**Hand-over after the visit: servo motor for carton feeders**

The customer builds carton-feeding units for one large maker of packing machines, who beats his price down every January. He needs a compact AC servo motor with built-in absolute position measurement, 12,000 a year. Our works cost must stay under 160 euros and fall 3 % a year without a redesign.

**Duty**
- 2.8 Nm at 4000 rpm (1.2 kW), 10.2 Nm peak, and 6000 rpm for short moves, from a drive on 400 to 480 V three-phase mains.
- It also creeps at a few rpm and must not jerk.
- 900 N sideways at the middle of the shaft end at 1000 rpm, and 180 N along it; 15,000 hours of basic bearing life.
- The axis is horizontal, so nothing need hold it with the power off.

**Interfaces**
- Flange 100 mm square, pilot 95 j6, four M8 screws on a 115 circle.
- Shaft end 19 k6 x 40, key 6 x 6 x 30, M6 centre thread. His hub is clamped against the shaft's shoulder, sometimes with gearbox oil around it.
- Power cable from above, 8-pole M23. Signal cable from behind, 12-pole M23: sine and cosine, 128 periods a turn, absolute over 4096 turns. Winding temperature leaves on its own three-pin M8 plug.

**Limits**
- 180 mm behind the flange face and 100 mm above the shaft's axis, without the mating plugs; 4 kg.
- IP65, -20 to 40 °C, insulation distances to IEC 60664-1.
- His repair shop changes bearings, seal and encoder itself, without cutting or soldering a wire.
- The shaft end must reach his line clean and undamaged.

**Our side:** we cast, forge, press, mould, machine, grind, weld, wind and paint in house; heat treatment, circuit boards, rubber, extrusions, sintered parts and catalogue items come from regular suppliers.

The designer's answer:

## What the numbers ask for

Rated output is 2.8 Nm x 419 rad/s = 1.17 kW. The side load stands 20 mm in front of the flange face. With bearing centres 15.5 and 82.5 mm behind it, the front bearing carries 900 x 102.5 / 67 = 1380 N and the rear one 480 N. Length is the tight limit: winding, two bearings, encoder and a rear-facing connector must share 180 mm.

## Torque inside 180 mm

| Choice | Taken | Rejected | Why it loses |
|---|---|---|---|
| Magnets | NdFeB, 32 mm stack | ferrite | about a third of the flux, so a 96 mm stack; the motor grows from 163 to 227 mm |
| Stator | 12 separate teeth | closed ring, needle-wound | coils stand only 0.6 mm apart, which leaves a needle no lane |
| Sheet | 0.5 mm, 64 a stack | 0.35 mm, 91 a stack | less iron loss, but over 40 % more press strokes; the cost aim decides |
| Main body | one casting for flange, front bearing and stator | extruded tube with a front shield | one more sealed joint, and bearing and stator seats in different pieces, with a running gap of only 0.5 mm |
| Housing metal | aluminium | grey iron | about 1 kg of castings becomes 2.7 kg, and the motor 5 kg |

The rotor is 61 mm over the magnets. Its volume is π/4 x 61² x 32 = 93.5 cm³, so the shear stress at the gap is 2.8 / (2 x 93.5e-6) = 15 kPa at rated torque, within the 7 to 21 kPa usual for closed rare-earth motors, and 55 kPa at peak. Each tooth takes 76 turns of 0.6 mm wire; four coils in series make a phase. I estimate 70 V per 1000 rpm between lines, still to be tested. That makes 420 V at 6000 rpm.

## Creeping without jerks

Ten poles and twelve teeth give 60 cogging steps a turn, 6° apart. I split the magnets into two rows and turn one by 3°, half a step, so that the main ripple cancels.

At 6000 rpm each 4.8 g magnet pulls outwards with 0.0048 x 0.029 x 628² = 55 N. Ten of them put 10 x 55 / 2π = 87 N into a glass band of 0.3 x 16 mm, or 18 MPa. Epoxy putty in the core's holes balances the rotor.

## Shaft and bearings

The front bearing is a 6205. Its life is (14.8 / 1.377)³ = 1240 million turns, or 20,700 hours at 1000 rpm. The 180 N along the shaft and the washer's 60 N are 0.17 of its side load, under the 0.22 or so where they would count. A bearing of 20 mm bore would leave the customer's hub a shoulder of 0.5 mm; this one leaves 2.8 mm. It locates the shaft between a collar and a circlip, and a shim of picked thickness keeps its outer ring's end play under 0.05 mm. The rear 6202 floats against a wave washer of 60 N, so heat can lengthen the shaft.

The shaft is weakest at the 18.5 mm relief beside the hub: 900 x 20 / 622 mm³ = 29 MPa in bending. Even tripled by the notch, that is 87 MPa against C45's endurance of about 250 MPa, so alloy steel would buy nothing.

## Holding a steel ring in aluminium

The closed ring of teeth measures 92.1 mm and is shrunk into a 92 mm bore. Aluminium outgrows steel by about 9.5e-6 per kelvin, so at the bore's upper limit, 0.096 mm tight, the grip lasts for 0.096 / (92 x 9.5e-6) = 110 K of warming, to about 130 °C. I expect the housing at 110 °C, where friction should still hold about 40 Nm against the 10.2 Nm peak; retaining compound backs it. But only 0.017 mm of grip remains there, and the ring's own tolerance, not in this sum, has yet to be set. Cold works the other way: the wall is only 2.3 mm at the reliefs for the mounting screws and comes near yield at -20 °C; its stress must be worked out before release. More interference is therefore not open to me.

A plastic ring at each end pins the teeth together. The front ring's single lobe finds the housing's keyway before the steel enters its seat.

## Keeping 480 V off the metal

Slot liners stand 3 mm out of the stack, and polyimide tape wraps the coil ends. A ring-shaped board joins the 24 wire ends on pins, in place of hand-made splices. The rear housing's web stands 4.9 mm from the live pins' tips.

## Materials and processes at 12,000 a year

| Piece | Material | Process | What it asks of the shape |
|---|---|---|---|
| Front and rear housing | A356, T6 | gravity die-cast, machined, painted | 1° draft; flange and lobes, up to 12 mm thick, are too heavy for pressure casting |
| Rear cover | A380 | pressure die-cast, machined, painted | thin walls, mostly 3 mm |
| Stator and rotor sheets | M400-50A | progressive die | dimples that clinch the packs in the press |
| Shaft | C45 | turned, seal track hardened, ground | reliefs at the shoulders |
| End caps | PPS-GF40 | moulded | bear the hot winding |
| Retaining rings | PBT-GF30 | moulded | lie on the cooler yoke, so the cheaper plastic serves |
| Slot liners | polyester laminate | die-cut, hot-folded | 0.25 mm |
| Winding board | FR4 | etched | bore of 64 mm lets the rotor pass |
| Shaft cap | LDPE | moulded | springs over the shaft |

Bearings, seals, magnets, encoder, connectors and screws are catalogue parts.

## Plugs instead of splices

Power enters on top of the rear housing. Its three phase leads end in a plug that reaches the winding board through a window in the web; earth has its own M4 screw. The encoder, bought with 128 sine periods a turn and a count of 4096 turns, sits on the shaft's tail in a 1:3 taper, and a spring plate stops its body from turning. Its harness runs to the signal connector on the rear cover. The winding's temperature sensor ends in a socket on the winding board; three separate leads plug in there, leave through a grommet beside the signal connector and end in the M8 plug, clipped to the cover.

O-rings seal both housing joints, with the screws outside them. Flat gaskets lie under the connectors, and a lip seal faces the gearbox oil.

## Building it and opening it again

1. Wind the teeth, close the ring, solder the board, tape, fit the rings and varnish.
2. Heat the front housing to 180 °C and drop the stator in.
3. Fit front bearing, shim and circlip through the stator's bore.
4. Slide in the finished rotor; fit the shaft's circlip and the seal.
5. Add the rear housing with four M4 screws, then the power connector, encoder and cover.

Service runs backwards: unplug, unscrew, draw the rotor. The 52 mm bearing passes the 62.6 mm stator bore.

## Check against the brief

| Target | Verdict |
|---|---|
| 2.8 Nm at 4000 rpm, 10.2 Nm peak | to be tested, with winding temperature |
| 6000 rpm | to be tested; on 400 V mains the drive must weaken the field |
| No jerks at creep speed | to be tested |
| 900 N, 15,000 h | met, 20,700 h at 1000 rpm |
| 180 N axially | met; shoulder and circlips at the front bearing take it, with 180 / 42 mm² = 4 MPa on the shaft's groove; C45 yields above 300 |
| Flange, shaft end, cables, position signals | met: 100 mm, 95 j6, four M8 on 115; 19 k6 x 40, key 6 x 6 x 30, M6; M23 with 8 and 12 poles, M8 with 3; 128 periods, 4096 turns |
| 180 mm behind the flange | met, about 163 to the sensor leads' loops |
| 100 mm above the axis | met, 89.5 |
| 4 kg | met, 3.3 |
| IP65 | to be tested |
| -20 to 40 °C | to be tested; see the shrink fit |
| Insulation distances | laid out for 3 mm, the air gap for a 4 kV impulse; creepage at 480 V still to be checked against each plastic's tracking index; high-voltage test to come |
| Repair without cutting | met; three plugs and the earth screw free the wires; a new encoder must be aligned electrically |
| Clean, undamaged shaft end | transport cap fitted; to be tested in the carton |
| 160 euros, then 3 % less a year | not costed, which must precede tooling; 0.5 mm sheet, C45, PBT rings and clinched packs serve it |

Weak spots still open:
- The sensor leads loop unguarded, 35 mm behind the cover, and can be snagged; they need a guard or shorter loops.
- The front housing's mouth is only 1.1 mm thick beside the tie screws; its stress when they are tightened is to be calculated.
- At 4000 rpm the side load must fall to 570 N to keep a similar life; I must ask the customer if that is enough.

At full load the housing is too hot to touch: I expect 110 °C. A yellow hot-surface triangle, 25 mm wide, is therefore glued to each side of the front housing, so that one shows whichever side his machine leaves open. A label cools nothing, so the mounting instructions must also tell the customer to keep the motor out of reach in his machine; whether he can is still to be asked.

design.py (build123d, millimetres) builds the pieces and their assembly, and ends with product, the parts list, where each made piece names the folder of its shop programs. Its other words: bodies: what moves as one, the first standing still; joins: how the copies of a body hold; joints: a tree, each at 0 in the pose drawn; flexible: thin and springy; cables: drawn only; order: each copy with the way it comes from, and how far; show: about six seconds of the product at work; stands: false if it is held, hung or bolted down; mounted: what a wall, door or bench holds; carries: the load of its use; yearly: how many are made in a year; spec: the ratings, loads, sizes and flows of such a product; drives: what moves each axis; tolerances: datums, sizes and fits that matter, by piece. Part 1 of 2:

FILE: design.py
"""AC servo motor, 100 mm flange, one stack: 10 poles, 12 wound teeth, multiturn encoder.

Pieces are drawn with Z along the shaft (0 at the flange face, + towards the shaft's tip) and Y up.
"""
import math

from build123d import *


# Flange: IEC 60072 FF115 with pilot 95 j6, for four M8 screws
FLANGE, FLANGE_T, FLANGE_R = 100, 12, 8
BOLT_CIRCLE, BOLT_HOLE = 115, 9
PILOT_D, PILOT_H = 95, 3.5
DISH_D, DISH_Z, DISH_WALL = 87, -4.5, 4
HUB_D, HUB_Z = 50, -1
DISH_CIRCLE, DISH_HOLE, DISH_HOLE_DEPTH = 60, 5.5, 7  # three blind holes, for the pins of the shrinking fixture
EARTH_X, EARTH_Z, EARTH_DEPTH = 30, -8.5, 10  # M4 earth point on top of the flange

# Body: a cross of four lobes, crowned on the sides and below
LOBE, FLAT, CROWN_R, RELIEF_R, EDGE_R = 32.5, 14, 55, 8, 3.5
JOINT_Z, REAR_Z, LENGTH = -76, -115, 128.6
DRAFT, CORE_DRAFT, BOSS_DRAFT = 1, 2, 3  # from the parting, which lies at the flange's back
SEAM = 0.35  # the rear housing stands this far proud of the front one
STOCK, COVER_STOCK, CAST_R, LEAD_IN, FACED_R, MOULD_DRAFT = 1.1, 0.5, 1.5, 0.5, 38, 0.6
LABEL_W, LABEL_L, LABEL_Z, FILM_T = 44, 46, -46, 0.25  # rating label on top
WARNING_W, WARNING_R = 25, 1.5  # hot-surface triangles, one on the flat of each side

# Shaft end: IEC 60072 19 k6 x 40, key DIN 6885 A 6 x 6 x 30, centre thread DIN 332 M6
SHAFT_D, SHAFT_L = 19, 40
KEY_W, KEY_L, KEY_Z, KEY_DEPTH = 6, 30, 20, 3.5
KEYWAY_W, KEY_ANGLE = KEY_W - 0.02, 132  # keyway P9
END_THREAD, END_THREAD_L, END_HOLE_L, END_SINK = 6, 16, 21, 8  # under the cap

# Bearings, seal and their seats
FRONT_BEARING, FRONT_BEARING_Z = (25, 52, 15), -23  # 6205, sealed, C 14.8 kN
REAR_BEARING, REAR_BEARING_Z = (15, 35, 11), -88  # 6202, sealed
SEAL_D, SEAL_W, SEAL_DEPTH, SEAL_TRACK_D, SHOULDER_D = 40, 5, 5.3, 24.95, 37  # the bearing passes the track without touching; its step is the shoulder for a hub
CLIP_GROOVE, CLIP_T, CLIP_SLOT = 23.9, 1.2, 1.3  # DIN 471 25 x 1.2
BORE_CLIP_GROOVE, BORE_CLIP_T, BORE_CLIP_SLOT = 55, 2, 2.15  # DIN 472 52 x 2
SHIM_ID, SHIM_OD, SHIM_T = 42, 51.9, 0.3  # DIN 988 42 x 52
WAVE_OD, WAVE_ID, WAVE_T, WAVE_H, WAVE_PRESS = 34.6, 28, 0.4, 1.7, 0.2
FRONT_BOSS_D, FRONT_BOSS_Z, RIB_T, RIB_Z = 60, -28, 4, -17
COLLAR_D, CORE_SEAT_D, TAIL_D, TAIL_Z = 31, 24, 20, -92
END_FIT, BEARING_FIT, CORE_FIT, SPIGOT_PLAY = 0.01, 0.01, 0.04, 0.04  # the play is the cover's; the rear housing gets its own as the stator stretches the mouth
STATOR_FIT = 0.1  # in 92 K6, so 0.096 to 0.118 tight: it grips up to 130 C, the housing runs at 110 C at most, and at -20 C its 2.3 wall is near yield
RELIEF_W, RELIEF_DEPTH = 1.5, 0.25

# Stator: 12 segments of 64 sheets
TEETH, SHEETS, SHEET_T, STACK_Z = 12, 64, 0.5, -35
STATOR_D, STATOR_BORE = 92, 62.6
TOOTH_W, YOKE_X, SHOE_X, SHOE_W, SHOE_SLOPE = 8.4, 40.6, 33, 14.4, 25
TONGUE_H, PEG_R, PEG_HOLE, CAP_PEG_X = 1, 43.4, 1.6, 36.8
DIMPLE_D, DIMPLE_H, DIMPLE_X, DIMPLE_Y = 2, 0.25, 43, 5.5  # half-sheared interlocks: the die clinches each sheet to the one before
COIL_IN, COIL_OUT, COIL_GAP, SADDLE_H, SADDLE_R, WIRE_D, TURNS = 33.4, 40.1, 0.3, 4.2, 0.9, 0.6, 76
CAP_IN, CAP_IN_H, CAP_OUT_R, CAP_OUT_H, CAP_OUT_W, CAP_FOOT_H = 31.9, 8.9, 42.4, 10.4, 15, 3.2
POST_W, POST_H, PIN_X, PIN_Y, PIN_D, PIN_L, PIN_DEPTH, PIN_FIT, WRAP_H = 2.4, 2, 41.1, 3, 1, 7, 2.8, 0.01, 1.4
RING_IN, RING_OUT, RING_T, RING_ROOM, PEG_D, PEG_L = 42.6, 44.6, 2, 0.3, 1.5, 3
RING_LOBE_ANGLE, GATE_FLAT = 45, 0.4  # the ring's two gates lie on flats, this far round from its lobe
NOTCH_D, NOTCH_R, NOTCH_PLAY = 8, 42.7, 0.2  # one keyway, from the mouth of the stator's seat, for the rings' lobes
LINER_SHOE, LINER_FLAP_X, LINER_LAP, LINER_EAR, LINER_EAR_BACK, LINER_GAP = 3.95, 31.8, 3, 8, 0.8, 0.02  # 3 mm of creepage to the core, IEC 60664-1 for 400 V mains
TAPE_T, TAPE_W = 0.12, 17
BOARD_IN, BOARD_T, COIL_DRILL, LEAD_DRILL = 32, 1.6, 1.3, 1.4
HEADER_TOOTH, HEADER_X, HEADER_PITCH, HEADER, PHASE_PLUG = 2, 35.2, 6.35, (6.4, 19, 10), (4.8, 17, 11)
SENSOR_TOOTH, SENSOR, SENSOR_X, SENSOR_PITCH, SENSOR_SLOT = 5, (3, 6, 1.2), 35.2, 2, (2.4, 7.4)
SENSOR_SOCKET, SENSOR_PLUG, PLUG_FLOOR, PLUG_RIB = (5.6, 9, 10), (4, 7, 10), 3, 1

# Rotor: two rows of ten magnets, staggered against cogging
POLES, STAGGER, CORE_D = 10, 3, 55
MAGNET_T, MAGNET_EDGE, MAGNET_ANGLE, BAND_T, NUB_H, NUB_W = 3, 1.2, 33, 0.3, 0.7, 1.2
ROTOR_DIMPLE_R, BALANCE_R, BALANCE_D, PUTTY_L = 17, 21, 5, 8  # a hole full of putty is worth 13 g mm; G2.5 at 6000 rpm leaves 4

# Rear housing and cover
SPIGOT_D, SPIGOT_L, SPIGOT_BORE, ORING_CORD, GROOVE_W, GROOVE_DEPTH, GROOVE_Z = 93.5, 4.6, 88, 1.5, 2.1, 1.2, -75
WEB_Z, WEB_T, REAR_BOSS_D, LIP_D, MOUNT_Z = -86.5, 4, 42, 25, -93  # the web keeps 3 mm of air to the winding's bare pins on the longest stack, IEC 60664-1
PLATE_TRAVEL = 1  # the encoder's spring plate stands this far off the bearing boss
WINDOW_R, WINDOW_W, WINDOW_ARCS = 35.3, 10.6, {HEADER_TOOTH: 26, SENSOR_TOOTH: 12}
TIE_X, TIE_Y, TIE_SINK, TIE_HEAD_Z, TIE_DEPTH = 42.3, 26.3, 7.4, -108, 15
INNER_EARTH, INNER_EARTH_TURN, LUG_T, LUG_L, LOCK_T = (-29, -13), 90, 1.6, 14, 0.9
ROOM_D, COVER_INSET, COVER_T, COVER_SPIGOT_L, DOME_D, DOME_TOP_D, PAD_H = 85, 1, 3, 3, 87.5, 82, 1
COVER_SCREW_X, COVER_SCREW_Y, COVER_SCREW_DEPTH, COVER_SINK, COVER_BOSS_Z = 26, 40, 6, 6.8, -120
GROMMET_AT, GROMMET_HOLE, GROMMET_D, GROMMET_LIP, GROMMET_SQUEEZE, GROMMET_WAYS_R, SENSOR_LEAD_D = (-19, 21), 12, 16, 2, 0.6, 2.4, 1.7
PIGTAIL_AT, PIGTAIL_D, PIGTAIL_L, SLEEVE_D = (-5, 2), 9, 33, 4.6  # the sensor's M8 plug lies on the cover
P_CLIP_Y, P_CLIP_W, P_CLIP_T, P_CLIP_REACH, P_CLIP_DEPTH = -12, 8, 0.5, 10, 4.8
ENCODER_D, ENCODER_L, ENCODER_GAP, ENCODER_SPAN, ENCODER_PLATE_T = 36, 24, 2, 46, 0.4
TAPER_D, TAPER_TIP, TAPER_L, TAPER_THREAD_L, ENCODER_SHAFT_D, ENCODER_SCREW_Z = 7.5, 5, 7.5, 14.5, 8, -109
PLUG, PLUG_KEY, PLUG_GRIP, PLUG_ANGLE, PLUG_SEAT_R, PLUG_Z = (7, 11, 5), 2, 0.04, -60, 14, -109

# Connectors: M23 x 1 receptacles on a 25.7 square foot, screws 19.8 apart
POWER_X, POWER_Z, POWER_H = -15, -99, 39.5
SIGNAL_AT, SIGNAL_H = (15, 16), 25.5
FOOT, FOOT_T, FOOT_PITCH, FOOT_HOLE, WIRE_HOLE = 25.7, 4.5, 19.8, 2.7, 16
PLUG_HOLE, PLUG_HOLE_SINK, PLUG_HOLE_DEPTH = 19, 19.8, 17  # under the power socket; the phase plug passes it
NECK_D, WAIST_D, SCALLOP_SPAN, SCALLOP_R, SOCKET_THREAD, SOCKET_HEAD, SOCKET_BORE = 25.6, 24.6, 22.6, 14, 23, 16.3, 19.5
MATING_DEPTH, GASKET_T, GASKET_GAP, FOOT_SCREW_DEPTH = 14, 0.5, 0.4, 5.8

# Transport cap
CAP_L, CAP_D, CAP_WALL, CAP_COLLAR, CAP_COLLAR_T, CAP_GRIP = 44.5, 22.4, 1.3, 31, 1.2, 0.3
CAP_RIBS, CAP_RIB_H, CAP_RIB_TO, CAP_BEAD_D = 60, 0.12, 40, 21.8
POCKET_W, POCKET_R, POCKET_L, POCKET_WALL = 9.4, 13.5, 39.5, 1

PITCH, CLEARANCE = {2.5: 0.45, 3: 0.5, 4: 0.7, 6: 1}, {3: 3.4, 4: 4.5}  # ISO metric threads and their clearance holes
ON_END, HANGING = (Align.CENTER, Align.CENTER, Align.MIN), (Align.CENTER, Align.CENTER, Align.MAX)

STACK_L = SHEETS * SHEET_T
STACK_END = STACK_Z - STACK_L
WEDGE = 180 / TEETH
PAD_Y = FLANGE / 2 - GASKET_GAP
BOARD_Z = STACK_END - CAP_OUT_H - POST_H
DOME_Z = -LENGTH + PAD_H
WAVE_Z = REAR_BEARING_Z - WAVE_H
SEAL_Z = HUB_Z - SEAL_DEPTH
MOUTH_Z = JOINT_Z + SPIGOT_L + LEAD_IN
END_ROOM_Z = STACK_Z + CAP_OUT_H + 2
NOTCH_Z = STACK_Z + RING_T + 0.5
CLIP_Z = FRONT_BEARING_Z + FRONT_BEARING[2]
BORE_CLIP_Z = FRONT_BEARING_Z - SHIM_T - BORE_CLIP_T
STEP_Z = REAR_BEARING_Z + REAR_BEARING[2]


def tan(angle):
    return math.tan(math.radians(angle))


def polar(radius, angle):
    return radius * math.cos(math.radians(angle)), radius * math.sin(math.radians(angle))


def on_tooth(k, x, y):
    """A point of tooth k in the stator's frame."""
    return polar(math.hypot(x, y), 2 * WEDGE * k + math.degrees(math.atan2(y, x)))


def corners(x, y):
    return [(x, y), (-x, y), (-x, -y), (x, -y)]


BOLTS = [polar(BOLT_CIRCLE / 2, 45 + 90 * k) for k in range(4)]
DISH_HOLES = [polar(DISH_CIRCLE / 2, 90 + 120 * k) for k in range(3)]
NOTCH_AT = polar(NOTCH_R, 2 * WEDGE * HEADER_TOOTH)
STATOR_DIMPLES = [(DIMPLE_X, DIMPLE_Y), (DIMPLE_X, -DIMPLE_Y)]
ROTOR_DIMPLES = [polar(ROTOR_DIMPLE_R, (2 * k + 0.5) * 360 / POLES) for k in range(POLES // 2)]
BALANCE_HOLES = [polar(BALANCE_R, 360 * k / POLES) for k in range(POLES)]
COIL_ENDS = [(PIN_X, -PIN_Y), (PIN_X, PIN_Y)]
HEADER_PINS = [(HEADER_X, k * HEADER_PITCH) for k in (-1, 0, 1)]
GROMMET_WAYS = [polar(GROMMET_WAYS_R, 60 + 120 * k) for k in range(3)]
TIES = corners(TIE_X, TIE_Y)
COVER_SCREWS = corners(COVER_SCREW_X, COVER_SCREW_Y)
FOOT_SCREWS = corners(FOOT_PITCH / 2, FOOT_PITCH / 2)
ENCODER_SCREWS = [(ENCODER_SPAN / 2, 0), (-ENCODER_SPAN / 2, 0)]
P_CLIP_SCREW = (PIGTAIL_AT[0] - P_CLIP_REACH, P_CLIP_Y)
POWER_SEAT = Plane((POWER_X, PAD_Y, POWER_Z), x_dir=(1, 0, 0), z_dir=(0, 1, 0))
SIGNAL_SEAT = Plane((*SIGNAL_AT, -LENGTH), x_dir=(1, 0, 0), z_dir=(0, 0, -1))


def outline(points, plane=Plane.XY):
    """A closed outline through (x, y) or (x, y, corner radius)."""
    with BuildSketch() as flat:
        with BuildLine():
            Polyline(*[p[:2] for p in points], close=True)
        make_face()
        for x, y, radius in (p for p in points if len(p) > 2):
            fillet(flat.vertices().sort_by_distance((x, y, 0))[0], radius)
    return plane * flat.sketch


def turned(points):
    """A section through (radius, z), to be revolved about Z."""
    return outline(points, Plane.XZ)


def backwards(z):
    """The plane at z that faces the rear; its y points down."""
    return Plane((0, 0, z), x_dir=(1, 0, 0), z_dir=(0, 0, -1))


def drilled_for(size, depth):
    return round(depth + 1.6 * PITCH[size], 1)


def tapped(size, depth, drilled=None):
    """A blind thread from z = 0 downwards, with its core hole and the point of a 140 degree drill."""
    core, drilled = (size - PITCH[size]) / 2, drilled or drilled_for(size, depth)
    with BuildPart() as hole:
        revolve(turned([(0, 0), (size / 2, 0), (size / 2, -depth), (core, -depth), (core, -drilled), (0, -drilled - core * tan(20))]), Axis.Z)
    return hole.part


def body_section(z, inset=0):
    """The body's cross at z, narrowed by the draft."""
    inset -= (z + FLANGE_T) * tan(DRAFT)
    half, lobe, crown = FLANGE / 2 - inset, LOBE - inset, CROWN_R - inset
    edge = half - crown + math.sqrt(crown**2 - (lobe - FLAT) ** 2)
    with BuildSketch() as cross:
        with BuildLine():
            for s in (1, -1):
                Polyline((s * lobe, half), (s * lobe, lobe), (s * edge, lobe))
                RadiusArc((s * edge, lobe), (s * half, FLAT), s * crown)
                Line((s * half, FLAT), (s * half, -FLAT))
                RadiusArc((s * half, -FLAT), (s * edge, -lobe), s * crown)
                Polyline((s * edge, -lobe), (s * lobe, -lobe), (s * lobe, -edge))
                RadiusArc((s * lobe, -edge), (s * FLAT, -half), s * crown)
            Line((-lobe, half), (lobe, half))
            Line((-FLAT, -half), (FLAT, -half))
        make_face()
        near = lambda spots: [cross.vertices().sort_by_distance((x, y, 0))[0] for x, y in spots]
        fillet(near(corners(lobe, lobe)), RELIEF_R + inset)
        fillet(near(corners(edge, lobe) + corners(lobe, edge)), EDGE_R - inset)
    face = cross.sketch.face()
    return Pos(0, 0, z) * (face if face.normal_at().Z > 0 else -face)


def drafted(sketch, height, angle, mode=Mode.ADD):
    """Draws a flat sketch out along Z (backwards if the height is negative), narrowing by the angle."""
    for face in sketch.faces():
        extrude(face if face.normal_at().Z * height > 0 else -face, amount=abs(height), taper=angle, mode=mode)


def bosses(spots, d, z, height, angle=BOSS_DRAFT, mode=Mode.ADD):
    """Drafted round bosses or cored holes that rise from z and are d across at their tip."""
    with Locations(*[Plane((x, y, z), z_dir=(0, 0, math.copysign(1, height))) for x, y in spots]):
        Cone(d / 2 + abs(height) * tan(angle), d / 2, abs(height), align=ON_END, mode=mode)


def rounded_square(z, size, radius, at=(0, 0)):
    with BuildSketch(Plane.XY.offset(z)) as square:
        with Locations(at):
            RectangleRounded(size, size, radius)
    return square.sketch


# ---------------------------------------------------------------- housings


def front_casting():
    """The front housing as it leaves the die, with stock on faces and seats. Flange and lobes are 12 thick, too heavy for a pressure die, so it is poured by gravity."""
    floor_z, boss_z, end_z, top_z = DISH_Z - DISH_WALL, FRONT_BOSS_Z - STOCK, JOINT_Z - STOCK, PILOT_H + STOCK
    mouth_r, seat_r, pilot_r = STATOR_D / 2 - STOCK, FRONT_BEARING[1] / 2 - STOCK, PILOT_D / 2 + STOCK
    floor_r = mouth_r - (floor_z - end_z) * tan(CORE_DRAFT)
    with BuildPart() as casting:
        drafted(rounded_square(-FLANGE_T, FLANGE, FLANGE_R), FLANGE_T + STOCK, DRAFT)
        drafted(body_section(-FLANGE_T), end_z + FLANGE_T, DRAFT)
        revolve(turned([(0, STOCK), (pilot_r + 0.8, STOCK), (pilot_r, top_z), (0, top_z)]), Axis.Z)
        # dish and hub; the hub is cast solid, to feed the bearing boss
        revolve(turned([(0, top_z), (DISH_D / 2 + 0.05, top_z), (DISH_D / 2 - 0.45, DISH_Z, CAST_R), (HUB_D / 2 + 0.2, DISH_Z, 1), (HUB_D / 2 - 0.1, HUB_Z, 0.6), (0, HUB_Z)]),
                Axis.Z, mode=Mode.SUBTRACT)
        # stator room round the bearing boss
        revolve(turned([(0, CLIP_Z - STOCK), (seat_r - 0.8, CLIP_Z - STOCK, CAST_R), (seat_r, boss_z), (FRONT_BOSS_D / 2, boss_z),
                        (FRONT_BOSS_D / 2 + 0.8, floor_z, 2), (floor_r, floor_z, 2), (mouth_r, end_z), (0, end_z)]), Axis.Z, mode=Mode.SUBTRACT)
        # six ribs; three are wide enough to close the blind holes
        for width, top, first in ((RIB_T, RIB_Z, 30), (DISH_HOLE + 3, DISH_Z - DISH_HOLE_DEPTH - 3, 90)):
            with BuildPart(mode=Mode.PRIVATE) as rib:
                extrude(outline([(-width / 2 - 0.6, floor_z + 1), (-width / 2, top, 1), (width / 2, top, 1), (width / 2 + 0.6, floor_z + 1)], Plane.YZ.offset(FRONT_BOSS_D / 2 - 2)),
                        amount=mouth_r - FRONT_BOSS_D / 2 + 1, dir=(1, 0, 0))
            with PolarLocations(0, 3, first):
                add(rib.part)
            fillet(casting.edges(Select.NEW), CAST_R)
    return casting.part


def make_front_housing():
    seat_r, stator_r, seal_r, ring_r, ring_z = FRONT_BEARING[1] / 2, STATOR_D / 2, SEAL_D / 2, RING_OUT + RING_ROOM, END_ROOM_Z
    groove_r, groove_z, mouth_r = BORE_CLIP_GROOVE / 2, BORE_CLIP_Z + BORE_CLIP_SLOT, SPIGOT_D / 2
    with BuildPart() as housing:
        add(front_casting())
        # flange face and pilot
        revolve(turned([(FACED_R, PILOT_H + 2), (FACED_R, PILOT_H), (PILOT_D / 2 - LEAD_IN, PILOT_H), (PILOT_D / 2, PILOT_H - LEAD_IN), (PILOT_D / 2, 0, 0.4), (FLANGE, 0), (FLANGE, PILOT_H + 2)]),
                Axis.Z, mode=Mode.SUBTRACT)
        # seal bore, bearing seat with its circlip groove, stator seat, the wider mouth for the spigot, and the joint face
        revolve(turned([(0, HUB_Z), (seal_r + 0.3, HUB_Z), (seal_r, HUB_Z - 0.8), (seal_r, SEAL_Z, 0.4), (SHOULDER_D / 2, SEAL_Z), (SHOULDER_D / 2, CLIP_Z), (seat_r, CLIP_Z, 0.4),
                        (seat_r, groove_z), (groove_r, groove_z), (groove_r, BORE_CLIP_Z), (seat_r, BORE_CLIP_Z),
                        (seat_r, FRONT_BOSS_Z + LEAD_IN), (seat_r + LEAD_IN, FRONT_BOSS_Z), (FACED_R, FRONT_BOSS_Z), (FACED_R, ring_z), (ring_r, ring_z, 0.4), (ring_r, STACK_Z),
                        (stator_r + RELIEF_DEPTH, STACK_Z), (stator_r + RELIEF_DEPTH, STACK_Z - RELIEF_W), (stator_r, STACK_Z - RELIEF_W), (stator_r, MOUTH_Z + 2),
                        (mouth_r, MOUTH_Z), (mouth_r, JOINT_Z + 1), (mouth_r + 0.3, JOINT_Z), (FLANGE, JOINT_Z), (FLANGE, JOINT_Z - 2), (0, JOINT_Z - 2)]), Axis.Z, mode=Mode.SUBTRACT)
        with Locations((*NOTCH_AT, NOTCH_Z)):
            Cylinder(NOTCH_D / 2, NOTCH_Z - JOINT_Z, align=HANGING, mode=Mode.SUBTRACT)
        with Locations(*BOLTS):
            Hole(BOLT_HOLE / 2, FLANGE_T + 1)
        with Locations(*[(x, y, DISH_Z) for x, y in DISH_HOLES]):
            Hole(DISH_HOLE / 2, DISH_HOLE_DEPTH)
        with Locations(*[Plane((x, y, JOINT_Z), z_dir=(0, 0, -1)) for x, y in TIES]):
            add(tapped(4, TIE_DEPTH), mode=Mode.SUBTRACT)
        with Locations(Plane((EARTH_X, FLANGE / 2, EARTH_Z), z_dir=(0, 1, 0))):
            add(tapped(4, EARTH_DEPTH), mode=Mode.SUBTRACT)
    return housing.part


def rear_casting():
    """The rear housing as it leaves the die: bearing shield, encoder room and the power connector's pad."""
    face_z, end_z, nose_z, back_z, mount_z = JOINT_Z + STOCK, REAR_Z - STOCK, JOINT_Z + SPIGOT_L, WEB_Z - WEB_T, MOUNT_Z - STOCK
    boss_r, room_r, spigot_r = REAR_BOSS_D / 2, ROOM_D / 2 - STOCK, SPIGOT_D / 2 + STOCK
    lip_z = MOUNT_Z + PLATE_TRAVEL
    with BuildPart() as casting:
        drafted(body_section(face_z, -SEAM), end_z - face_z, DRAFT)
        revolve(turned([(0, face_z), (spigot_r + 0.6, face_z), (spigot_r, nose_z + STOCK), (0, nose_z + STOCK)]), Axis.Z)
        drafted(outline([(POWER_X + x, PAD_Y - 1.2 + y) for x, y in corners(FOOT / 2 + 0.8, 3)], Plane.XY.offset(face_z)), POWER_Z - FOOT / 2 - 0.5 - face_z, DRAFT)
        # winding side; the bearing boss is cast solid, to feed the web
        revolve(turned([(0, nose_z + STOCK), (SPIGOT_BORE / 2, nose_z + STOCK), (SPIGOT_BORE / 2 - 0.6, WEB_Z, 2), (boss_r + 0.5, WEB_Z, 2), (boss_r, JOINT_Z), (0, JOINT_Z)]),
                Axis.Z, mode=Mode.SUBTRACT)
        # encoder side: only the screw posts rise to the spring plate
        revolve(turned([(0, lip_z), (boss_r - 0.5, lip_z), (boss_r, back_z, CAST_R), (room_r - 1, back_z, CAST_R), (room_r, end_z), (0, end_z)]), Axis.Z, mode=Mode.SUBTRACT)
        for spots, d in ((ENCODER_SCREWS, 7), ([INNER_EARTH], 9)):
            bosses(spots, d, back_z + 1, mount_z - back_z - 1, 4)
            fillet([e for e in casting.edges(Select.NEW) if e.center().Z > mount_z + 1], 1)
        drafted(windows(), -WEB_T - CAST_R, BOSS_DRAFT, Mode.SUBTRACT)
    return casting.part


def windows():
    """The openings in the web for the phase header and the sensor's socket."""
    with BuildSketch(Plane.XY.offset(WEB_Z)) as slots:
        for tooth, sweep in WINDOW_ARCS.items():
            with BuildLine():
                arc = CenterArc((0, 0), WINDOW_R, 2 * WEDGE * tooth - sweep / 2, sweep)
            SlotArc(arc, WINDOW_W)
    return slots.sketch


def make_rear_housing():
    spigot_r, seat_r, room_r, nose_z = SPIGOT_D / 2, REAR_BEARING[1] / 2 + BEARING_FIT, ROOM_D / 2, JOINT_Z + SPIGOT_L
    groove_r, gland_z, seat_z = SPIGOT_D / 2 - GROOVE_DEPTH, REAR_Z + GROOVE_DEPTH, REAR_Z + COVER_SPIGOT_L + LEAD_IN
    with BuildPart() as housing:
        add(rear_casting())
        # spigot with its O-ring groove, and the joint face
        revolve(turned([(FACED_R, nose_z + 2), (FACED_R, nose_z), (spigot_r - LEAD_IN, nose_z), (spigot_r, nose_z - LEAD_IN), (spigot_r, GROOVE_Z + GROOVE_W),
                        (groove_r, GROOVE_Z + GROOVE_W), (groove_r, GROOVE_Z), (spigot_r, GROOVE_Z), (spigot_r, JOINT_Z, 0.2), (FLANGE, JOINT_Z), (FLANGE, nose_z + 2)]), Axis.Z, mode=Mode.SUBTRACT)
        # floating bearing's seat
        revolve(turned([(0, JOINT_Z), (seat_r + LEAD_IN, JOINT_Z), (seat_r, JOINT_Z - LEAD_IN), (seat_r, WAVE_Z, 0.2), (0, WAVE_Z)]), Axis.Z, mode=Mode.SUBTRACT)
        Hole(LIP_D / 2)
        # the posts' faces, cover seat with its O-ring gland, and the rear face
        revolve(turned([(0, MOUNT_Z), (FACED_R, MOUNT_Z), (FACED_R, seat_z), (room_r, seat_z, 0.4), (room_r, gland_z), (room_r + GROOVE_W, gland_z, 0.4), (room_r + GROOVE_W, REAR_Z),
                        (FLANGE, REAR_Z), (FLANGE, REAR_Z - 2), (0, REAR_Z - 2)]), Axis.Z, mode=Mode.SUBTRACT)
        with Locations(*[Plane((x, y, REAR_Z), z_dir=(0, 0, -1)) for x, y in TIES]):
            CounterBoreHole(CLEARANCE[4] / 2, TIE_SINK / 2, TIE_HEAD_Z - REAR_Z, JOINT_Z - REAR_Z + 1)
        with Locations(*[Plane((x, y, REAR_Z), z_dir=(0, 0, -1)) for x, y in COVER_SCREWS]):
            add(tapped(3, COVER_SCREW_DEPTH), mode=Mode.SUBTRACT)
        with Locations(*[(x, y, MOUNT_Z) for x, y in ENCODER_SCREWS]):
            Hole(1.5, WEB_Z - MOUNT_Z + 2.5)  # M3 for the encoder's spring plate
        with Locations((*INNER_EARTH, MOUNT_Z)):
            Hole(2, WEB_Z - MOUNT_Z + 1)  # M4 for the earth lead
        # the power connector's pad, the chamfered hole for its plug, and its screws
        with Locations(POWER_SEAT):
            Box(2 * FOOT, 2 * FOOT, 3, align=ON_END, mode=Mode.SUBTRACT)
            CounterSinkHole(PLUG_HOLE / 2, PLUG_HOLE_SINK / 2, PLUG_HOLE_DEPTH, 90)
            with Locations(*FOOT_SCREWS):
                add(tapped(2.5, FOOT_SCREW_DEPTH), mode=Mode.SUBTRACT)
    return housing.part


def cover_casting():
    """The rear cover as it leaves the die"""
    face_z, back_z, nose_z, roof_z = REAR_Z + COVER_STOCK, REAR_Z - COVER_T, REAR_Z + COVER_SPIGOT_L, DOME_Z + COVER_T
    with BuildPart() as casting:
        drafted(body_section(face_z, COVER_INSET - SEAM), back_z - face_z, BOSS_DRAFT)
        revolve(turned([(0, nose_z), (ROOM_D / 2 + 0.3, nose_z), (ROOM_D / 2 + 0.5, face_z, 0.6), (DOME_D / 2, face_z), (DOME_D / 2, back_z), (DOME_TOP_D / 2, DOME_Z, 2), (0, DOME_Z)]), Axis.Z)
        drafted(rounded_square(roof_z, FOOT + 1, 4, SIGNAL_AT), -LENGTH - COVER_STOCK - roof_z, 5)
        revolve(turned([(0, nose_z), (ROOM_D / 2 - 2.5, nose_z), (DOME_TOP_D / 2 - 2.5, roof_z, 1.5), (0, roof_z)]), Axis.Z, mode=Mode.SUBTRACT)
        bosses([P_CLIP_SCREW], 6.5, roof_z - 1, COVER_BOSS_Z - roof_z + 1, 5)
        bosses([(SIGNAL_AT[0] + x, SIGNAL_AT[1] + y) for x, y in FOOT_SCREWS], 5.5, roof_z - 1, COVER_BOSS_Z - roof_z + 1, 5)
        bosses([SIGNAL_AT], WIRE_HOLE - 1, -LENGTH - COVER_STOCK, roof_z + LENGTH + COVER_STOCK, 5, Mode.SUBTRACT)
        bosses([GROMMET_AT], GROMMET_HOLE - 1.2, DOME_Z, COVER_T, 6, Mode.SUBTRACT)
    return casting.part


def make_rear_cover():
    spigot_r, nose_z = (ROOM_D - SPIGOT_PLAY) / 2, REAR_Z + COVER_SPIGOT_L
    with BuildPart() as cover:
        add(cover_casting())
        revolve(turned([(spigot_r - LEAD_IN, nose_z), (spigot_r, nose_z - LEAD_IN), (spigot_r, REAR_Z, 0.4), (FLANGE, REAR_Z), (FLANGE, nose_z)]), Axis.Z, mode=Mode.SUBTRACT)
        with Locations(*[Plane((x, y, REAR_Z - COVER_T), z_dir=(0, 0, -1)) for x, y in COVER_SCREWS]):
            CounterSinkHole(CLEARANCE[3] / 2, COVER_SINK / 2, COVER_T + 1, 90)
        with Locations((*GROMMET_AT, DOME_Z)):
            Hole(GROMMET_HOLE / 2, COVER_T + 1)
        with Locations(Plane((*P_CLIP_SCREW, DOME_Z), z_dir=(0, 0, -1))):
            add(tapped(3, P_CLIP_DEPTH), mode=Mode.SUBTRACT)
        with Locations(SIGNAL_SEAT):
            Box(2 * FOOT, 2 * FOOT, 2, align=ON_END, mode=Mode.SUBTRACT)
            with Locations(*FOOT_SCREWS):
                add(tapped(2.5, FOOT_SCREW_DEPTH), mode=Mode.SUBTRACT)
    return cover.part


def make_rating_label():
    with BuildPart() as label:
        with BuildSketch():
            RectangleRounded(LABEL_W, LABEL_L, 2)
        extrude(amount=FILM_T)
    return label.part


def make_warning_label():
    """Hot-surface triangle, its tip towards +Y; the printed sign is left out"""
    half, rise = WARNING_W / 2, WARNING_W / 4 * tan(60)
    with BuildPart() as label:
        extrude(outline([(-half, -rise, WARNING_R), (half, -rise, WARNING_R), (0, rise, WARNING_R)]), amount=FILM_T, dir=(0, 0, 1))
    return label.part


def make_connector_gasket():
    with BuildPart() as gasket:
        with BuildSketch():
            RectangleRounded(FOOT, FOOT, 3)
            Circle(PLUG_HOLE / 2, mode=Mode.SUBTRACT)
            with Locations(*FOOT_SCREWS):
                Circle(FOOT_HOLE / 2, mode=Mode.SUBTRACT)
        extrude(amount=GASKET_T)
    return gasket.part


# ---------------------------------------------------------------- stator (each tooth lies along +X)


def stator_sheet_outline():
    outer, bore, flank, tip = (STATOR_D + STATOR_FIT) / 2, STATOR_BORE / 2, TOOTH_W / 2, SHOE_W / 2
    inner = YOKE_X / math.cos(math.radians(WEDGE))
    middle = (inner + outer) / 2
    shoe = lambda s: [(YOKE_X, s * flank, 0.5), (SHOE_X, s * flank, 0.5), (SHOE_X - (tip - flank) * tan(SHOE_SLOPE), s * tip), (bore - 3, s * tip)]
    joint = lambda a: [polar(outer + 3, a), polar(middle + 1.3, a), polar(middle, a + math.degrees(TONGUE_H / middle)), polar(middle - 1.3, a), polar(inner, a)]
    with BuildSketch() as sheet:
        add(outline(joint(WEDGE) + shoe(1) + shoe(-1)[::-1] + joint(-WEDGE)[::-1]))
        Circle(outer, mode=Mode.INTERSECT)
        Circle(bore, mode=Mode.SUBTRACT)
        with Locations((outer + 1, 0)):
            Circle(1.5, mode=Mode.SUBTRACT)  # the winding machine grips here
    return sheet.sketch


def interlocks(spots, pierced):
    """Half-sheared dimples, a pit below and a peg above. The sheet that ends a pack has holes there, so that the packs part in the die."""
    with Locations(*spots):
        if pierced:
            Hole(DIMPLE_D / 2)
        else:
            Cylinder(DIMPLE_D / 2, SHEET_T + DIMPLE_H, align=ON_END)
            Cylinder(DIMPLE_D / 2, DIMPLE_H, align=ON_END, mode=Mode.SUBTRACT)


def make_stator_sheet(last=False):
    """One tooth with its part of the yoke: a V tongue on one side, a V groove on the other"""
    with BuildPart() as sheet:
        extrude(stator_sheet_outline(), amount=SHEET_T, dir=(0, 0, 1))
        with Locations((PEG_R, 0), (CAP_PEG_X, 0)):
            Hole(PEG_HOLE / 2)
        interlocks(STATOR_DIMPLES, last)
    return sheet.part


def make_stator_end_sheet():
    return make_stator_sheet(last=True)


def slot_middle(x, inset=0):
    """y at x of the line that parts two neighbouring coils, or of one that runs inset inside it."""
    return x * tan(WEDGE) - inset / math.cos(math.radians(WEDGE))


def make_slot_liner():
    """Class F laminate that closes round a coil's side and laps the end caps' feet; the ears of its flap part the end turns of neighbouring phases"""
    flank, t = TOOTH_W / 2, FILM_T
    shoe_x = lambda y, off: SHOE_X - (y - flank) * tan(SHOE_SLOPE) + off / math.cos(math.radians(SHOE_SLOPE))
    end_y = flank + LINER_SHOE
    rise, flap_x = t * math.sin(math.radians(SHOE_SLOPE)), LINER_FLAP_X + t * math.sin(math.radians(WEDGE))
    outside = [(LINER_FLAP_X, slot_middle(LINER_FLAP_X, LINER_GAP)), (YOKE_X, slot_middle(YOKE_X, LINER_GAP), 2 * t), (YOKE_X, flank, 2 * t), (SHOE_X, flank, 2 * t), (shoe_x(end_y, 0), end_y)]
    inside = [(shoe_x(end_y + rise, t), end_y + rise), (shoe_x(flank + t, t), flank + t, t), (YOKE_X - t, flank + t, t), (YOKE_X - t, slot_middle(YOKE_X - t, LINER_GAP + t), t),
              (flap_x, slot_middle(flap_x, LINER_GAP + t))]
    with BuildPart() as liner:
        extrude(outline(outside + inside), amount=STACK_L / 2 + LINER_LAP, both=True)
        ear_x = YOKE_X - LINER_EAR_BACK
        extrude(outline([outside[0], (ear_x, slot_middle(ear_x, LINER_GAP)), (ear_x + flap_x - LINER_FLAP_X, slot_middle(ear_x + flap_x - LINER_FLAP_X, LINER_GAP + t)), inside[-1]]),
                amount=STACK_L / 2 + LINER_EAR, both=True)
    return liner.part


def make_end_cap():
    """A foot with the tooth's outline, and on it the saddle and walls that carry the coil over the tooth's end. The outer wall takes two terminal pins, and its post bears the board"""
    flank, wide, top = TOOTH_W / 2, TOOTH_W / 2 + FILM_T, Plane.XY.offset(CAP_FOOT_H)
    side = lambda s: [(CAP_IN, s * (flank + 1)), (SHOE_X - tan(SHOE_SLOPE), s * (flank + 1)), (SHOE_X, s * flank, 0.5), (YOKE_X, s * flank, 0.5), (YOKE_X, s * CAP_OUT_W / 2), (CAP_OUT_R + 1, s * CAP_OUT_W / 2)]
    with BuildPart() as cap:
        with BuildSketch():
            add(outline(side(-1) + side(1)[::-1]))
            Circle(CAP_OUT_R, mode=Mode.INTERSECT)
        extrude(amount=CAP_FOOT_H)
        extrude(outline([(-wide, CAP_FOOT_H), (wide, CAP_FOOT_H), (wide - 0.01, SADDLE_H, SADDLE_R), (0.01 - wide, SADDLE_H, SADDLE_R)], Plane.YZ.offset(COIL_IN - 0.5)),
                amount=COIL_OUT - COIL_IN + 1, dir=(1, 0, 0))
        drafted(outline([(CAP_IN, -SHOE_W / 2, 0.4), (COIL_IN, -SHOE_W / 2, 0.4), (COIL_IN, SHOE_W / 2, 0.4), (CAP_IN, SHOE_W / 2, 0.4)], top), CAP_IN_H - CAP_FOOT_H, MOULD_DRAFT)
        with BuildSketch(top, mode=Mode.PRIVATE) as wall:
            Circle(CAP_OUT_R)
            with Locations((COIL_OUT, 0)):
                Rectangle(5, CAP_OUT_W, align=(Align.MIN, Align.CENTER), mode=Mode.INTERSECT)
        drafted(wall.sketch, CAP_OUT_H - CAP_FOOT_H, MOULD_DRAFT)
        drafted(outline([((COIL_OUT + CAP_OUT_R) / 2 + x, y) for x, y in corners(1, POST_W / 2)], Plane.XY.offset(CAP_OUT_H)), POST_H, MOULD_DRAFT)
        with Locations(*[(x, y, CAP_OUT_H) for x, y in COIL_ENDS], (PIN_X, 0, CAP_OUT_H + POST_H)):
            Cylinder((PIN_D - PIN_FIT) / 2, PIN_DEPTH, align=HANGING, mode=Mode.SUBTRACT)
        bosses([(CAP_PEG_X, 0)], PEG_D - 0.1, 0, -PEG_L, 1)
    return cap.part


def coil_depth(x):
    """How thick the winding lies at x: it fills the slot up to its middle."""
    return slot_middle(x) - COIL_GAP - TOOTH_W / 2 - FILM_T


def make_coil():
    """Enamelled wire, with each end wrapped twice round a terminal pin. Its turns are drawn as one body, and every other tooth is wound the other way round"""
    wide, long = TOOTH_W + 2 * FILM_T, STACK_L + 2 * SADDLE_H
    with BuildPart() as coil:
        for x in (COIL_IN, COIL_OUT):
            with BuildSketch(Plane.YZ.offset(x)):
                RectangleRounded(wide + 2 * coil_depth(x), long + 2 * coil_depth(x), SADDLE_R + coil_depth(x))
        loft(ruled=True)
        with BuildSketch(Plane.YZ):
            RectangleRounded(wide, long, SADDLE_R)
        extrude(amount=STATOR_D / 2, mode=Mode.SUBTRACT)
        with Locations(*[(x, y, -STACK_L / 2 - CAP_OUT_H) for x, y in COIL_ENDS]):
            Cylinder(PIN_D / 2 + WIRE_D, WRAP_H, align=HANGING)
            with Locations((COIL_OUT - PIN_X - WIRE_D / 2, 0, -1)):
                Cylinder(WIRE_D / 2 - 0.02, 3, align=ON_END)
            Cylinder(PIN_D / 2, WRAP_H, align=HANGING, mode=Mode.SUBTRACT)
    return coil.part


def make_retaining_ring():
    """Its twelve pegs hold the segments together. Its one lobe, chamfered, enters the housing's keyway before the steel enters its seat"""
    with BuildPart() as ring:
        with Locations(polar(NOTCH_R, RING_LOBE_ANGLE)):
            Cylinder((NOTCH_D - NOTCH_PLAY) / 2, RING_T, align=ON_END)
        chamfer(ring.faces().sort_by(Axis.Z)[-1].edges(), RING_T / 2, LEAD_IN, reference=ring.faces().filter_by(GeomType.CYLINDER)[0])
        Cylinder(RING_OUT, RING_T, align=ON_END)
        Hole(RING_IN)
        with PolarLocations(RING_OUT - GATE_FLAT, 2):
            Box(2 * GATE_FLAT, RING_OUT, RING_T, align=(Align.MIN, Align.CENTER, Align.MIN), mode=Mode.SUBTRACT)  # the gates' stubs stay clear of the housing
        bosses([polar(PEG_R, RING_LOBE_ANGLE + 2 * WEDGE * k) for k in range(TEETH)], PEG_D - 0.1, 0, -PEG_L, 1)
    return ring.part


def make_end_tape():
    """Two turns round the end caps, between the earthed housing and the coil ends, pins and board"""
    with BuildPart() as tape:
        Cylinder(CAP_OUT_R + TAPE_T, TAPE_W, align=ON_END)
        Hole(CAP_OUT_R)
    return tape.part


def make_winding_board():
    """Links the coils into three phases in star. Its bore is wider than the stator's, and one more pin clocks it; its top faces the rear"""
    on_board = lambda k, x, y: on_tooth(-k, x, -y)
    with BuildPart() as board:
        with BuildSketch():
            Circle(CAP_OUT_R)
            Circle(BOARD_IN, mode=Mode.SUBTRACT)
            with Locations(*[on_board(k, *end) for k in range(TEETH) for end in COIL_ENDS], on_board(HEADER_TOOTH, PIN_X, 0)):
                Circle(COIL_DRILL / 2, mode=Mode.SUBTRACT)
            with Locations(*[on_board(HEADER_TOOTH, *pin) for pin in HEADER_PINS]):
                Circle(LEAD_DRILL / 2, mode=Mode.SUBTRACT)
            with Locations(on_board(SENSOR_TOOTH, SENSOR_X, 0)):
                SlotOverall(SENSOR_SLOT[1], SENSOR_SLOT[0], 90 - 2 * WEDGE * SENSOR_TOOTH, mode=Mode.SUBTRACT)  # for the sensor's leads
        extrude(amount=BOARD_T)
    return board.part


def make_winding_sensor():
    with BuildPart() as sensor:
        Box(*SENSOR, align=ON_END)
        fillet(sensor.edges().filter_by(Axis.Z), 0.8)
    return sensor.part


# ---------------------------------------------------------------- rotor


def shaft_seats():
    """The ground seats: (diameter, from z, to z)."""
    return [(SHAFT_D + END_FIT, 0, SHAFT_L), (SEAL_TRACK_D, CLIP_Z + CLIP_SLOT, 0), (FRONT_BEARING[0] + BEARING_FIT, FRONT_BEARING_Z, CLIP_Z),
            (CORE_SEAT_D + CORE_FIT, STACK_END - 2, STACK_Z), (REAR_BEARING[0] + BEARING_FIT, TAIL_Z, STEP_Z)]


def shaft_profile(stock=0):
    """(radius, z) from tip to tail, without the grooves; stock is left on the seats for grinding."""
    end, track, front, core, rear = (d / 2 for d, *_ in shaft_seats())
    return [(end - 1, SHAFT_L), (end + stock, SHAFT_L - 1 - stock), (end + stock, 0), (track - 0.15, 0), (track + stock, -0.8 - 4 * stock),
            (track + stock, CLIP_Z + CLIP_SLOT), (front + stock, CLIP_Z), (front + stock, FRONT_BEARING_Z),
            (COLLAR_D / 2 - LEAD_IN, FRONT_BEARING_Z), (COLLAR_D / 2, FRONT_BEARING_Z - LEAD_IN), (COLLAR_D / 2, STACK_Z), (core + stock, STACK_Z),
            (core + stock, STACK_END - 1 + 2.5 * stock), (core - 0.4, STACK_END - 2), (TAIL_D / 2, STACK_END - 2), (TAIL_D / 2, STEP_Z), (rear + stock, STEP_Z),
            (rear + stock, TAIL_Z + 1 + 2 * stock), (rear - LEAD_IN, TAIL_Z)]


def shaft_grooves():
    """(root diameter, z of the rear wall, width): the circlip's groove, and reliefs at the shoulders."""
    relief = 2 * RELIEF_DEPTH
    return [(CLIP_GROOVE, CLIP_Z, CLIP_SLOT), (SHAFT_D - relief, 0, RELIEF_W), (FRONT_BEARING[0] - relief, FRONT_BEARING_Z, RELIEF_W),
            (CORE_SEAT_D - relief, STACK_Z - RELIEF_W, RELIEF_W), (REAR_BEARING[0] - relief, STEP_Z - RELIEF_W, RELIEF_W)]


def make_shaft():
    """The key faces +X."""
    with BuildPart() as shaft:
        revolve(turned([(0, SHAFT_L), *shaft_profile(), (0, TAIL_Z)]), Axis.Z)
        for d, z, width in shaft_grooves():
            revolve(turned([(d / 2, z), (d / 2 + 1, z), (d / 2 + 1, z + width), (d / 2, z + width)]), Axis.Z, mode=Mode.SUBTRACT)
        with BuildSketch(Plane.YZ.offset(SHAFT_D / 2 - KEY_DEPTH)):
            with Locations((0, KEY_Z)):
                SlotCenterToCenter(KEY_L - KEY_W, KEYWAY_W, rotation=90)
        extrude(amount=KEY_W, mode=Mode.SUBTRACT)
        with Locations((0, 0, SHAFT_L)):
            add(tapped(END_THREAD, END_THREAD_L, END_HOLE_L), mode=Mode.SUBTRACT)
            Cone(0, END_SINK / 2, END_SINK / 2 / tan(30), align=HANGING, mode=Mode.SUBTRACT)
        # 1:3 taper and M3 thread for the encoder
        with Locations(backwards(TAIL_Z)):
            Cone(TAPER_TIP / 2, TAPER_D / 2, TAPER_L, align=HANGING, mode=Mode.SUBTRACT)
            Cylinder(TAPER_TIP / 2, TAPER_L + 1, align=HANGING, mode=Mode.SUBTRACT)
            add(tapped(3, TAPER_THREAD_L), mode=Mode.SUBTRACT)
    return shaft.part


def rotor_sheet_outline():
    with BuildSketch() as sheet:
        Circle(CORE_D / 2)
        with PolarLocations(CORE_D / 2, POLES, 180 / POLES):
            RectangleRounded(2 * NUB_H, NUB_W, 0.3)  # nubs that place the magnets
    return sheet.sketch


def make_rotor_sheet(last=False):
    """Under each pole is a hole for balancing putty"""
    with BuildPart() as sheet:
        extrude(rotor_sheet_outline(), amount=SHEET_T, dir=(0, 0, 1))
        Hole(CORE_SEAT_D / 2)
        with Locations(*BALANCE_HOLES):
            Hole(BALANCE_D / 2)
        interlocks(ROTOR_DIMPLES, last)
    return sheet.part


def make_rotor_end_sheet():
    return make_rotor_sheet(last=True)


def make_balance_weight():
    """Putty at each end of the core; the balancing machine says how much, and in which holes"""
    with BuildPart() as putty:
        Cylinder(BALANCE_D / 2, PUTTY_L, align=ON_END)
    return putty.part


def magnet_section():
    r, half = CORE_D / 2, MAGNET_ANGLE / 2
    with BuildSketch() as loaf:
        with BuildLine():
            ThreePointArc(polar(r, -half), (r, 0), polar(r, half))
            ThreePointArc(polar(r + MAGNET_EDGE, -half), (r + MAGNET_T, 0), polar(r + MAGNET_EDGE, half))
            for a in (-half, half):
                Line(polar(r, a), polar(r + MAGNET_EDGE, a))
        make_face()
    return loaf.sketch


def make_magnet():
    """North and south face outwards in turn"""
    with BuildPart() as magnet:
        extrude(magnet_section(), amount=STACK_L / 2, dir=(0, 0, 1))
    return magnet.part


def make_magnet_band():
    """Glass tape and its resin, bedded on the magnets' crowns"""
    crown = CORE_D / 2 + MAGNET_T
    with BuildPart() as band:
        with BuildSketch():
            Circle(crown + BAND_T)
            Circle(crown - BAND_T, mode=Mode.SUBTRACT)
        extrude(amount=STACK_L)
        with Locations(*[Pos(0, 0, row * STACK_L / 2) * Rot(0, 0, row * STAGGER + 360 * k / POLES) for row in (0, 1) for k in range(POLES)]):
            add(make_magnet(), mode=Mode.SUBTRACT)
    return band.part


def key_pocket(inset):
    """The cap's pocket for the key, outside (inset 0) or inside."""
    half, top, end, slope = POCKET_W / 2 - inset, POCKET_R - inset, POCKET_L - inset, tan(MOULD_DRAFT)
    radius = half - end * slope
    with BuildPart() as pocket:
        with BuildSketch(Plane.YZ):
            with BuildLine():
                Polyline((-radius, end - radius), (-half, 0), (half, 0), (radius, end - radius))
                ThreePointArc((radius, end - radius), (0, end), (-radius, end - radius))
            make_face()
        extrude(amount=top + 1)
        split(bisect_by=Plane((top, 0, 0), z_dir=(1, 0, slope)), keep=Keep.BOTTOM)
        fillet([e for e in pocket.faces().sort_by(Axis.X)[-1].edges() if e.center().Z > 1], 0.9 - inset / 2)
    return pocket.part


def cap_room():
    """The cap's inside: drafted, with a short band that grips the shaft's tip."""
    grip, roof = (SHAFT_D - CAP_GRIP) / 2, CAP_L - CAP_WALL
    with BuildPart() as room:
        revolve(turned([(0, 0), (grip + 0.4, 0), (grip, SHAFT_L - 4), (grip, SHAFT_L - 1), (grip - 0.1, roof, 1.2), (0, roof)]), Axis.Z)
        add(key_pocket(POCKET_WALL))
    return room.part


def cap_skin():
    r, slope = CAP_D / 2 - CAP_RIB_H, tan(MOULD_DRAFT)
    with BuildPart() as skin:
        revolve(turned([(0, 0), (CAP_COLLAR / 2, 0), (CAP_COLLAR / 2 - 0.1, CAP_COLLAR_T, 0.5), (r, CAP_COLLAR_T, 1.2), (r - (CAP_RIB_TO - CAP_COLLAR_T) * slope, CAP_RIB_TO),
                        (CAP_BEAD_D / 2, CAP_RIB_TO + 1.2, 3), (CAP_BEAD_D / 2 - 0.1, CAP_L, 2.5), (0, CAP_L)]), Axis.Z)
        add(key_pocket(0))
        with BuildPart(mode=Mode.PRIVATE) as rib:
            for z in (CAP_COLLAR_T / 2, CAP_RIB_TO):
                with BuildSketch(Plane.XY.offset(z)):
                    root, half = r - (z - CAP_COLLAR_T) * slope, 0.92 * 180 / CAP_RIBS
                    Polygon(polar(root - 0.4, -half), polar(root - 0.02, -half), (root + CAP_RIB_H, 0), polar(root - 0.02, half), polar(root - 0.4, half), align=None)
            loft(ruled=True)
        clear = math.degrees(math.asin(POCKET_W / CAP_D)) + 3
        with Locations(*[Rot(0, 0, a) for a in (360 * k / CAP_RIBS for k in range(CAP_RIBS)) if clear < a < 360 - clear]):
            add(rib.part)
    return skin.part


def make_shaft_cap():
    """Ribbed transport cap with a bead at its end; the pocket faces +X."""
    with BuildPart() as cap:
        add(cap_skin())
        add(cap_room(), mode=Mode.SUBTRACT)
    return cap.part


# ---------------------------------------------------------------- bought parts


def make_inner_ring(bore, outside, width):
    r, rim = bore / 2, bore / 2 + 0.16 * (outside - bore)
    with BuildPart() as ring:
        revolve(turned([(r, 0, 0.6), (rim, 0), (rim, width), (r, width, 0.6)]), Axis.Z)
        with Locations((0, 0, width / 2)):
            Torus((bore + outside) / 4, 0.14 * (outside - bore) + 0.03, mode=Mode.SUBTRACT)  # the ball track
    return ring.part

def make_outer_ring(bore, outside, width):
    """With the balls and both seals."""
    r, lip, rim = outside / 2, bore / 2 + 0.16 * (outside - bore) + 0.05, outside / 2 - 0.11 * (outside - bore)
    with BuildPart() as ring:
        revolve(turned([(lip, 0.4), (rim, 0.4), (rim, 0), (r, 0, 0.6), (r, width, 0.6), (rim, width), (rim, width - 0.4), (lip, width - 0.4)]), Axis.Z)
        with Locations((0, 0, width / 2)):
            Torus((bore + outside) / 4, 0.14 * (outside - bore))
    return ring.part


def make_shaft_seal():
    """Type AS, with case and lips drawn as they sit; the open side with the garter spring faces +Z."""
    r, h, w = SEAL_TRACK_D / 2, (SEAL_D - SEAL_TRACK_D) / 2, SEAL_W
    case = [(0.93, 0), (1, 0.1), (1, 0.9), (0.95, 1), (0.78, 1), (0.75, 0.95), (0.75, 0.28)]
    lip = [(0.3, 0.28), (0.25, 0.42), (0.3, 0.56), (0.3, 0.76), (0.36, 0.8), (0.36, 0.88), (0.3, 0.95), (0.23, 0.95), (0, 0.72), (0.205, 0.28), (0.21, 0.18), (0, 0.1), (0, 0.04), (0.22, 0)]
    with BuildPart() as seal:
        revolve(turned([(r + a * h, b * w) for a, b in case] + [(r + a * w, b * w) for a, b in lip]), Axis.Z)
        with Locations((0, 0, 0.66 * w)):
            Torus(r + 0.34 * w, 0.07 * w)
    return seal.part


def make_circlip():
    inner, across, lug = CLIP_GROOVE / 2, 4.1, 4.4
    with BuildPart() as clip:
        with BuildSketch():
            with Locations((0, 0.6)):
                Circle(inner + 2.4)
            with Locations((-across, -0.6 * inner), (across, -0.6 * inner)):
                Rectangle(4, inner + lug, align=(Align.CENTER, Align.MAX))
            Circle(inner + lug, mode=Mode.INTERSECT)
            Circle(inner, mode=Mode.SUBTRACT)
            Rectangle(4.2, inner + 2 * lug, align=(Align.CENTER, Align.MAX), mode=Mode.SUBTRACT)
            with Locations((-across, -13.75), (across, -13.75)):
                Circle(1, mode=Mode.SUBTRACT)
        extrude(amount=CLIP_T)
    return clip.part


def make_bore_circlip():
    """Holds the front bearing's outer ring; it passes the stator's bore, so the bearing can be changed"""
    outer, width, lug, gap = BORE_CLIP_GROOVE / 2, 4.7, 6.7, 7.6
    with BuildPart() as clip:
        with BuildSketch():
            Circle(outer)
            with Locations((0, -0.2 * width)):
                Circle(outer - 0.8 * width, mode=Mode.SUBTRACT)
            with Locations((0, 1.2 + lug - outer)):
                Rectangle(gap + 11, 2 * lug, align=(Align.CENTER, Align.MAX))
            Circle(outer, mode=Mode.INTERSECT)
            Rectangle(gap, 2 * outer, align=(Align.CENTER, Align.MAX), mode=Mode.SUBTRACT)
            with Locations((-6.3, -22.4), (6.3, -22.4)):
                Circle(1.25, mode=Mode.SUBTRACT)
        extrude(amount=BORE_CLIP_T)
    return clip.part


def make_bearing_shim():
    """Between the front bearing's outer ring and its circlip; its thickness is picked at assembly to leave under 0.05 of end play"""
    with BuildPart() as shim:
        Cylinder(SHIM_OD / 2, SHIM_T, align=ON_END)
        Hole(SHIM_ID / 2)
    return shim.part


def make_wave_washer():
    """Preloads the floating bearing's outer ring, and is drawn a little into it"""
    rise = (WAVE_H + WAVE_PRESS - WAVE_T) / 2
    wave = lambda r: Edge.make_spline([(*polar(r, a), rise + rise * math.cos(math.radians(3 * a))) for a in range(0, 360, 10)], periodic=True)
    with BuildPart() as washer:
        extrude(Face.make_surface_from_curves(wave(WAVE_ID / 2), wave(WAVE_OD / 2)), amount=WAVE_T, dir=(0, 0, 1))
    return washer.part


def make_key():
    with BuildPart() as key:
        with BuildSketch():
            SlotOverall(KEY_L, KEY_W)
        extrude(amount=KEY_W)
        chamfer(key.edges().filter_by(Plane.XY), 0.3)
    return key.part


def make_o_ring(bore, cord=ORING_CORD):
    with BuildPart() as ring:
        Torus((bore + cord) / 2, cord / 2)
    return ring.part


def make_grommet():
    """One way for each of the sensor's leads; the cover's hole squeezes its neck onto them, and its barb springs out behind"""
    neck, rim = GROMMET_HOLE / 2 + GROMMET_SQUEEZE, GROMMET_D / 2
    with BuildPart() as grommet:
        revolve(turned([(0, GROMMET_LIP), (rim, GROMMET_LIP, 1), (rim, 0), (neck, 0), (neck, -COVER_T), (neck + 0.4, -COVER_T), (neck - 0.9, -COVER_T - GROMMET_LIP), (0, -COVER_T - GROMMET_LIP)]), Axis.Z)
        with Locations(*GROMMET_WAYS):
            Hole(SENSOR_LEAD_D / 2)
    return grommet.part


def make_terminal_pin():
    with BuildPart() as pin:
        Cylinder(PIN_D / 2, PIN_L, align=ON_END)
        chamfer(pin.edges().filter_by(GeomType.CIRCLE), 0.3)
    return pin.part


def shroud(size, plug):
    """A socket's body on z = 0, with a mouth that leads in and a keyway for the plug's rib."""
    with BuildPart() as body:
        Box(*size, align=ON_END)
        with Locations((0, 0, PLUG_FLOOR)):
            Box(plug[0] - PLUG_GRIP, plug[1] - PLUG_GRIP, size[2], align=ON_END, mode=Mode.SUBTRACT)
        chamfer(body.faces().sort_by(Axis.Z)[-1].inner_wires()[0].edges(), 0.3)
        with Locations((-size[0] / 2, 0, PLUG_FLOOR)):
            Box(size[0], PLUG_KEY + 0.2, size[2], align=ON_END, mode=Mode.SUBTRACT)
    return body.part


def make_phase_header():
    """Its three tails are soldered into the board; the contacts inside are left out"""
    with BuildPart() as header:
        add(shroud(HEADER, PHASE_PLUG))
        with Locations(*[(0, y) for _, y in HEADER_PINS]):
            Cylinder(LEAD_DRILL / 2 - 0.1, BOARD_T + 0.4, align=HANGING)
    return header.part


def make_sensor_socket():
    """Its spigot sits in the board's slot, and takes the sensor's three crimped leads; no copper of the board reaches it"""
    with BuildPart() as socket:
        add(shroud(SENSOR_SOCKET, SENSOR_PLUG))
        with BuildSketch():
            SlotOverall(SENSOR_SLOT[1] - 0.2, SENSOR_SLOT[0] - 0.2, 90)
        extrude(amount=-BOARD_T)
        with GridLocations(0, SENSOR_PITCH, 1, 3):
            Hole(0.5)
    return socket.part


def make_crimp_plug(size):
    with BuildPart() as plug:
        Box(*size, align=ON_END)
        Box(size[0] / 2 + PLUG_RIB, PLUG_KEY, size[2], align=(Align.MAX, Align.CENTER, Align.MIN))  # its key
    return plug.part


def make_pigtail_plug():
    """M8 plug, moulded on the sensor's leads, which enter at z = 0; drawn with its sealing cap on"""
    r = PIGTAIL_D / 2
    with BuildPart() as plug:
        revolve(turned([(0, 0), (SLEEVE_D / 2 + 0.7, 0), (r, 8), (r, PIGTAIL_L - 12), (r - 1, PIGTAIL_L - 12), (r - 1, PIGTAIL_L - 11), (r, PIGTAIL_L - 11), (r, PIGTAIL_L, 1), (0, PIGTAIL_L)]), Axis.Z)
    return plug.part


def make_p_clip():
    """Its legs lie on z = 0 and point to -X; what it holds runs along Y"""
    r, t = PIGTAIL_D / 2 - 0.03, P_CLIP_T
    with BuildPart() as clip:
        with BuildSketch(Plane.XZ):
            with Locations((0, PIGTAIL_D / 2 + t)):
                Circle(PIGTAIL_D / 2 + t - 0.02)
            Rectangle(P_CLIP_REACH + P_CLIP_W / 2, 2 * t, align=(Align.MAX, Align.MIN))
            with Locations((0, PIGTAIL_D / 2 + t)):
                Circle(r, mode=Mode.SUBTRACT)
        extrude(amount=P_CLIP_W / 2, both=True)
        with Locations((-P_CLIP_REACH, 0)):
            Hole(CLEARANCE[3] / 2)
    return clip.part


def make_lock_washer():
    """DIN 127 B M4, pressed flat."""
    with BuildPart() as washer:
        Cylinder(3.8, LOCK_T, align=ON_END)
        Hole(2.3)
        with Locations(Location((3.8, 0, LOCK_T / 2), (30, 0, 0))):
            Box(3.8, 0.28, 4 * LOCK_T, mode=Mode.SUBTRACT)
    return washer.part


def make_ring_terminal():
    with BuildPart() as lug:
        with BuildSketch():
            Circle(4)
            Rectangle(8, 4.2, align=(Align.MIN, Align.CENTER))
            Circle(2.15, mode=Mode.SUBTRACT)
        extrude(amount=LUG_T)
        with BuildSketch(Plane.YZ.offset(7)):
            with Locations((0, 2.1)):
                Circle(2.1)
                Circle(1.3, mode=Mode.SUBTRACT)
        extrude(amount=LUG_L - 7)
    return lug.part


def make_cap_screw(d, length):
    """ISO 4762."""
    head, socket = {3: (5.5, 2.5), 4: (7, 3)}[d]
    with BuildPart() as screw:
        revolve(turned([(0, -length), (0.38 * d, -length), (d / 2, 0.12 * d - length), (d / 2, 0), (head / 2, 0), (head / 2, 0.9 * d), (0.45 * head, d), (0, d)]), Axis.Z)
        with BuildSketch(Plane.XY.offset(d)):
            RegularPolygon(socket / 2, 6, major_radius=False)
        extrude(amount=-0.55 * d, mode=Mode.SUBTRACT)
    return screw.part
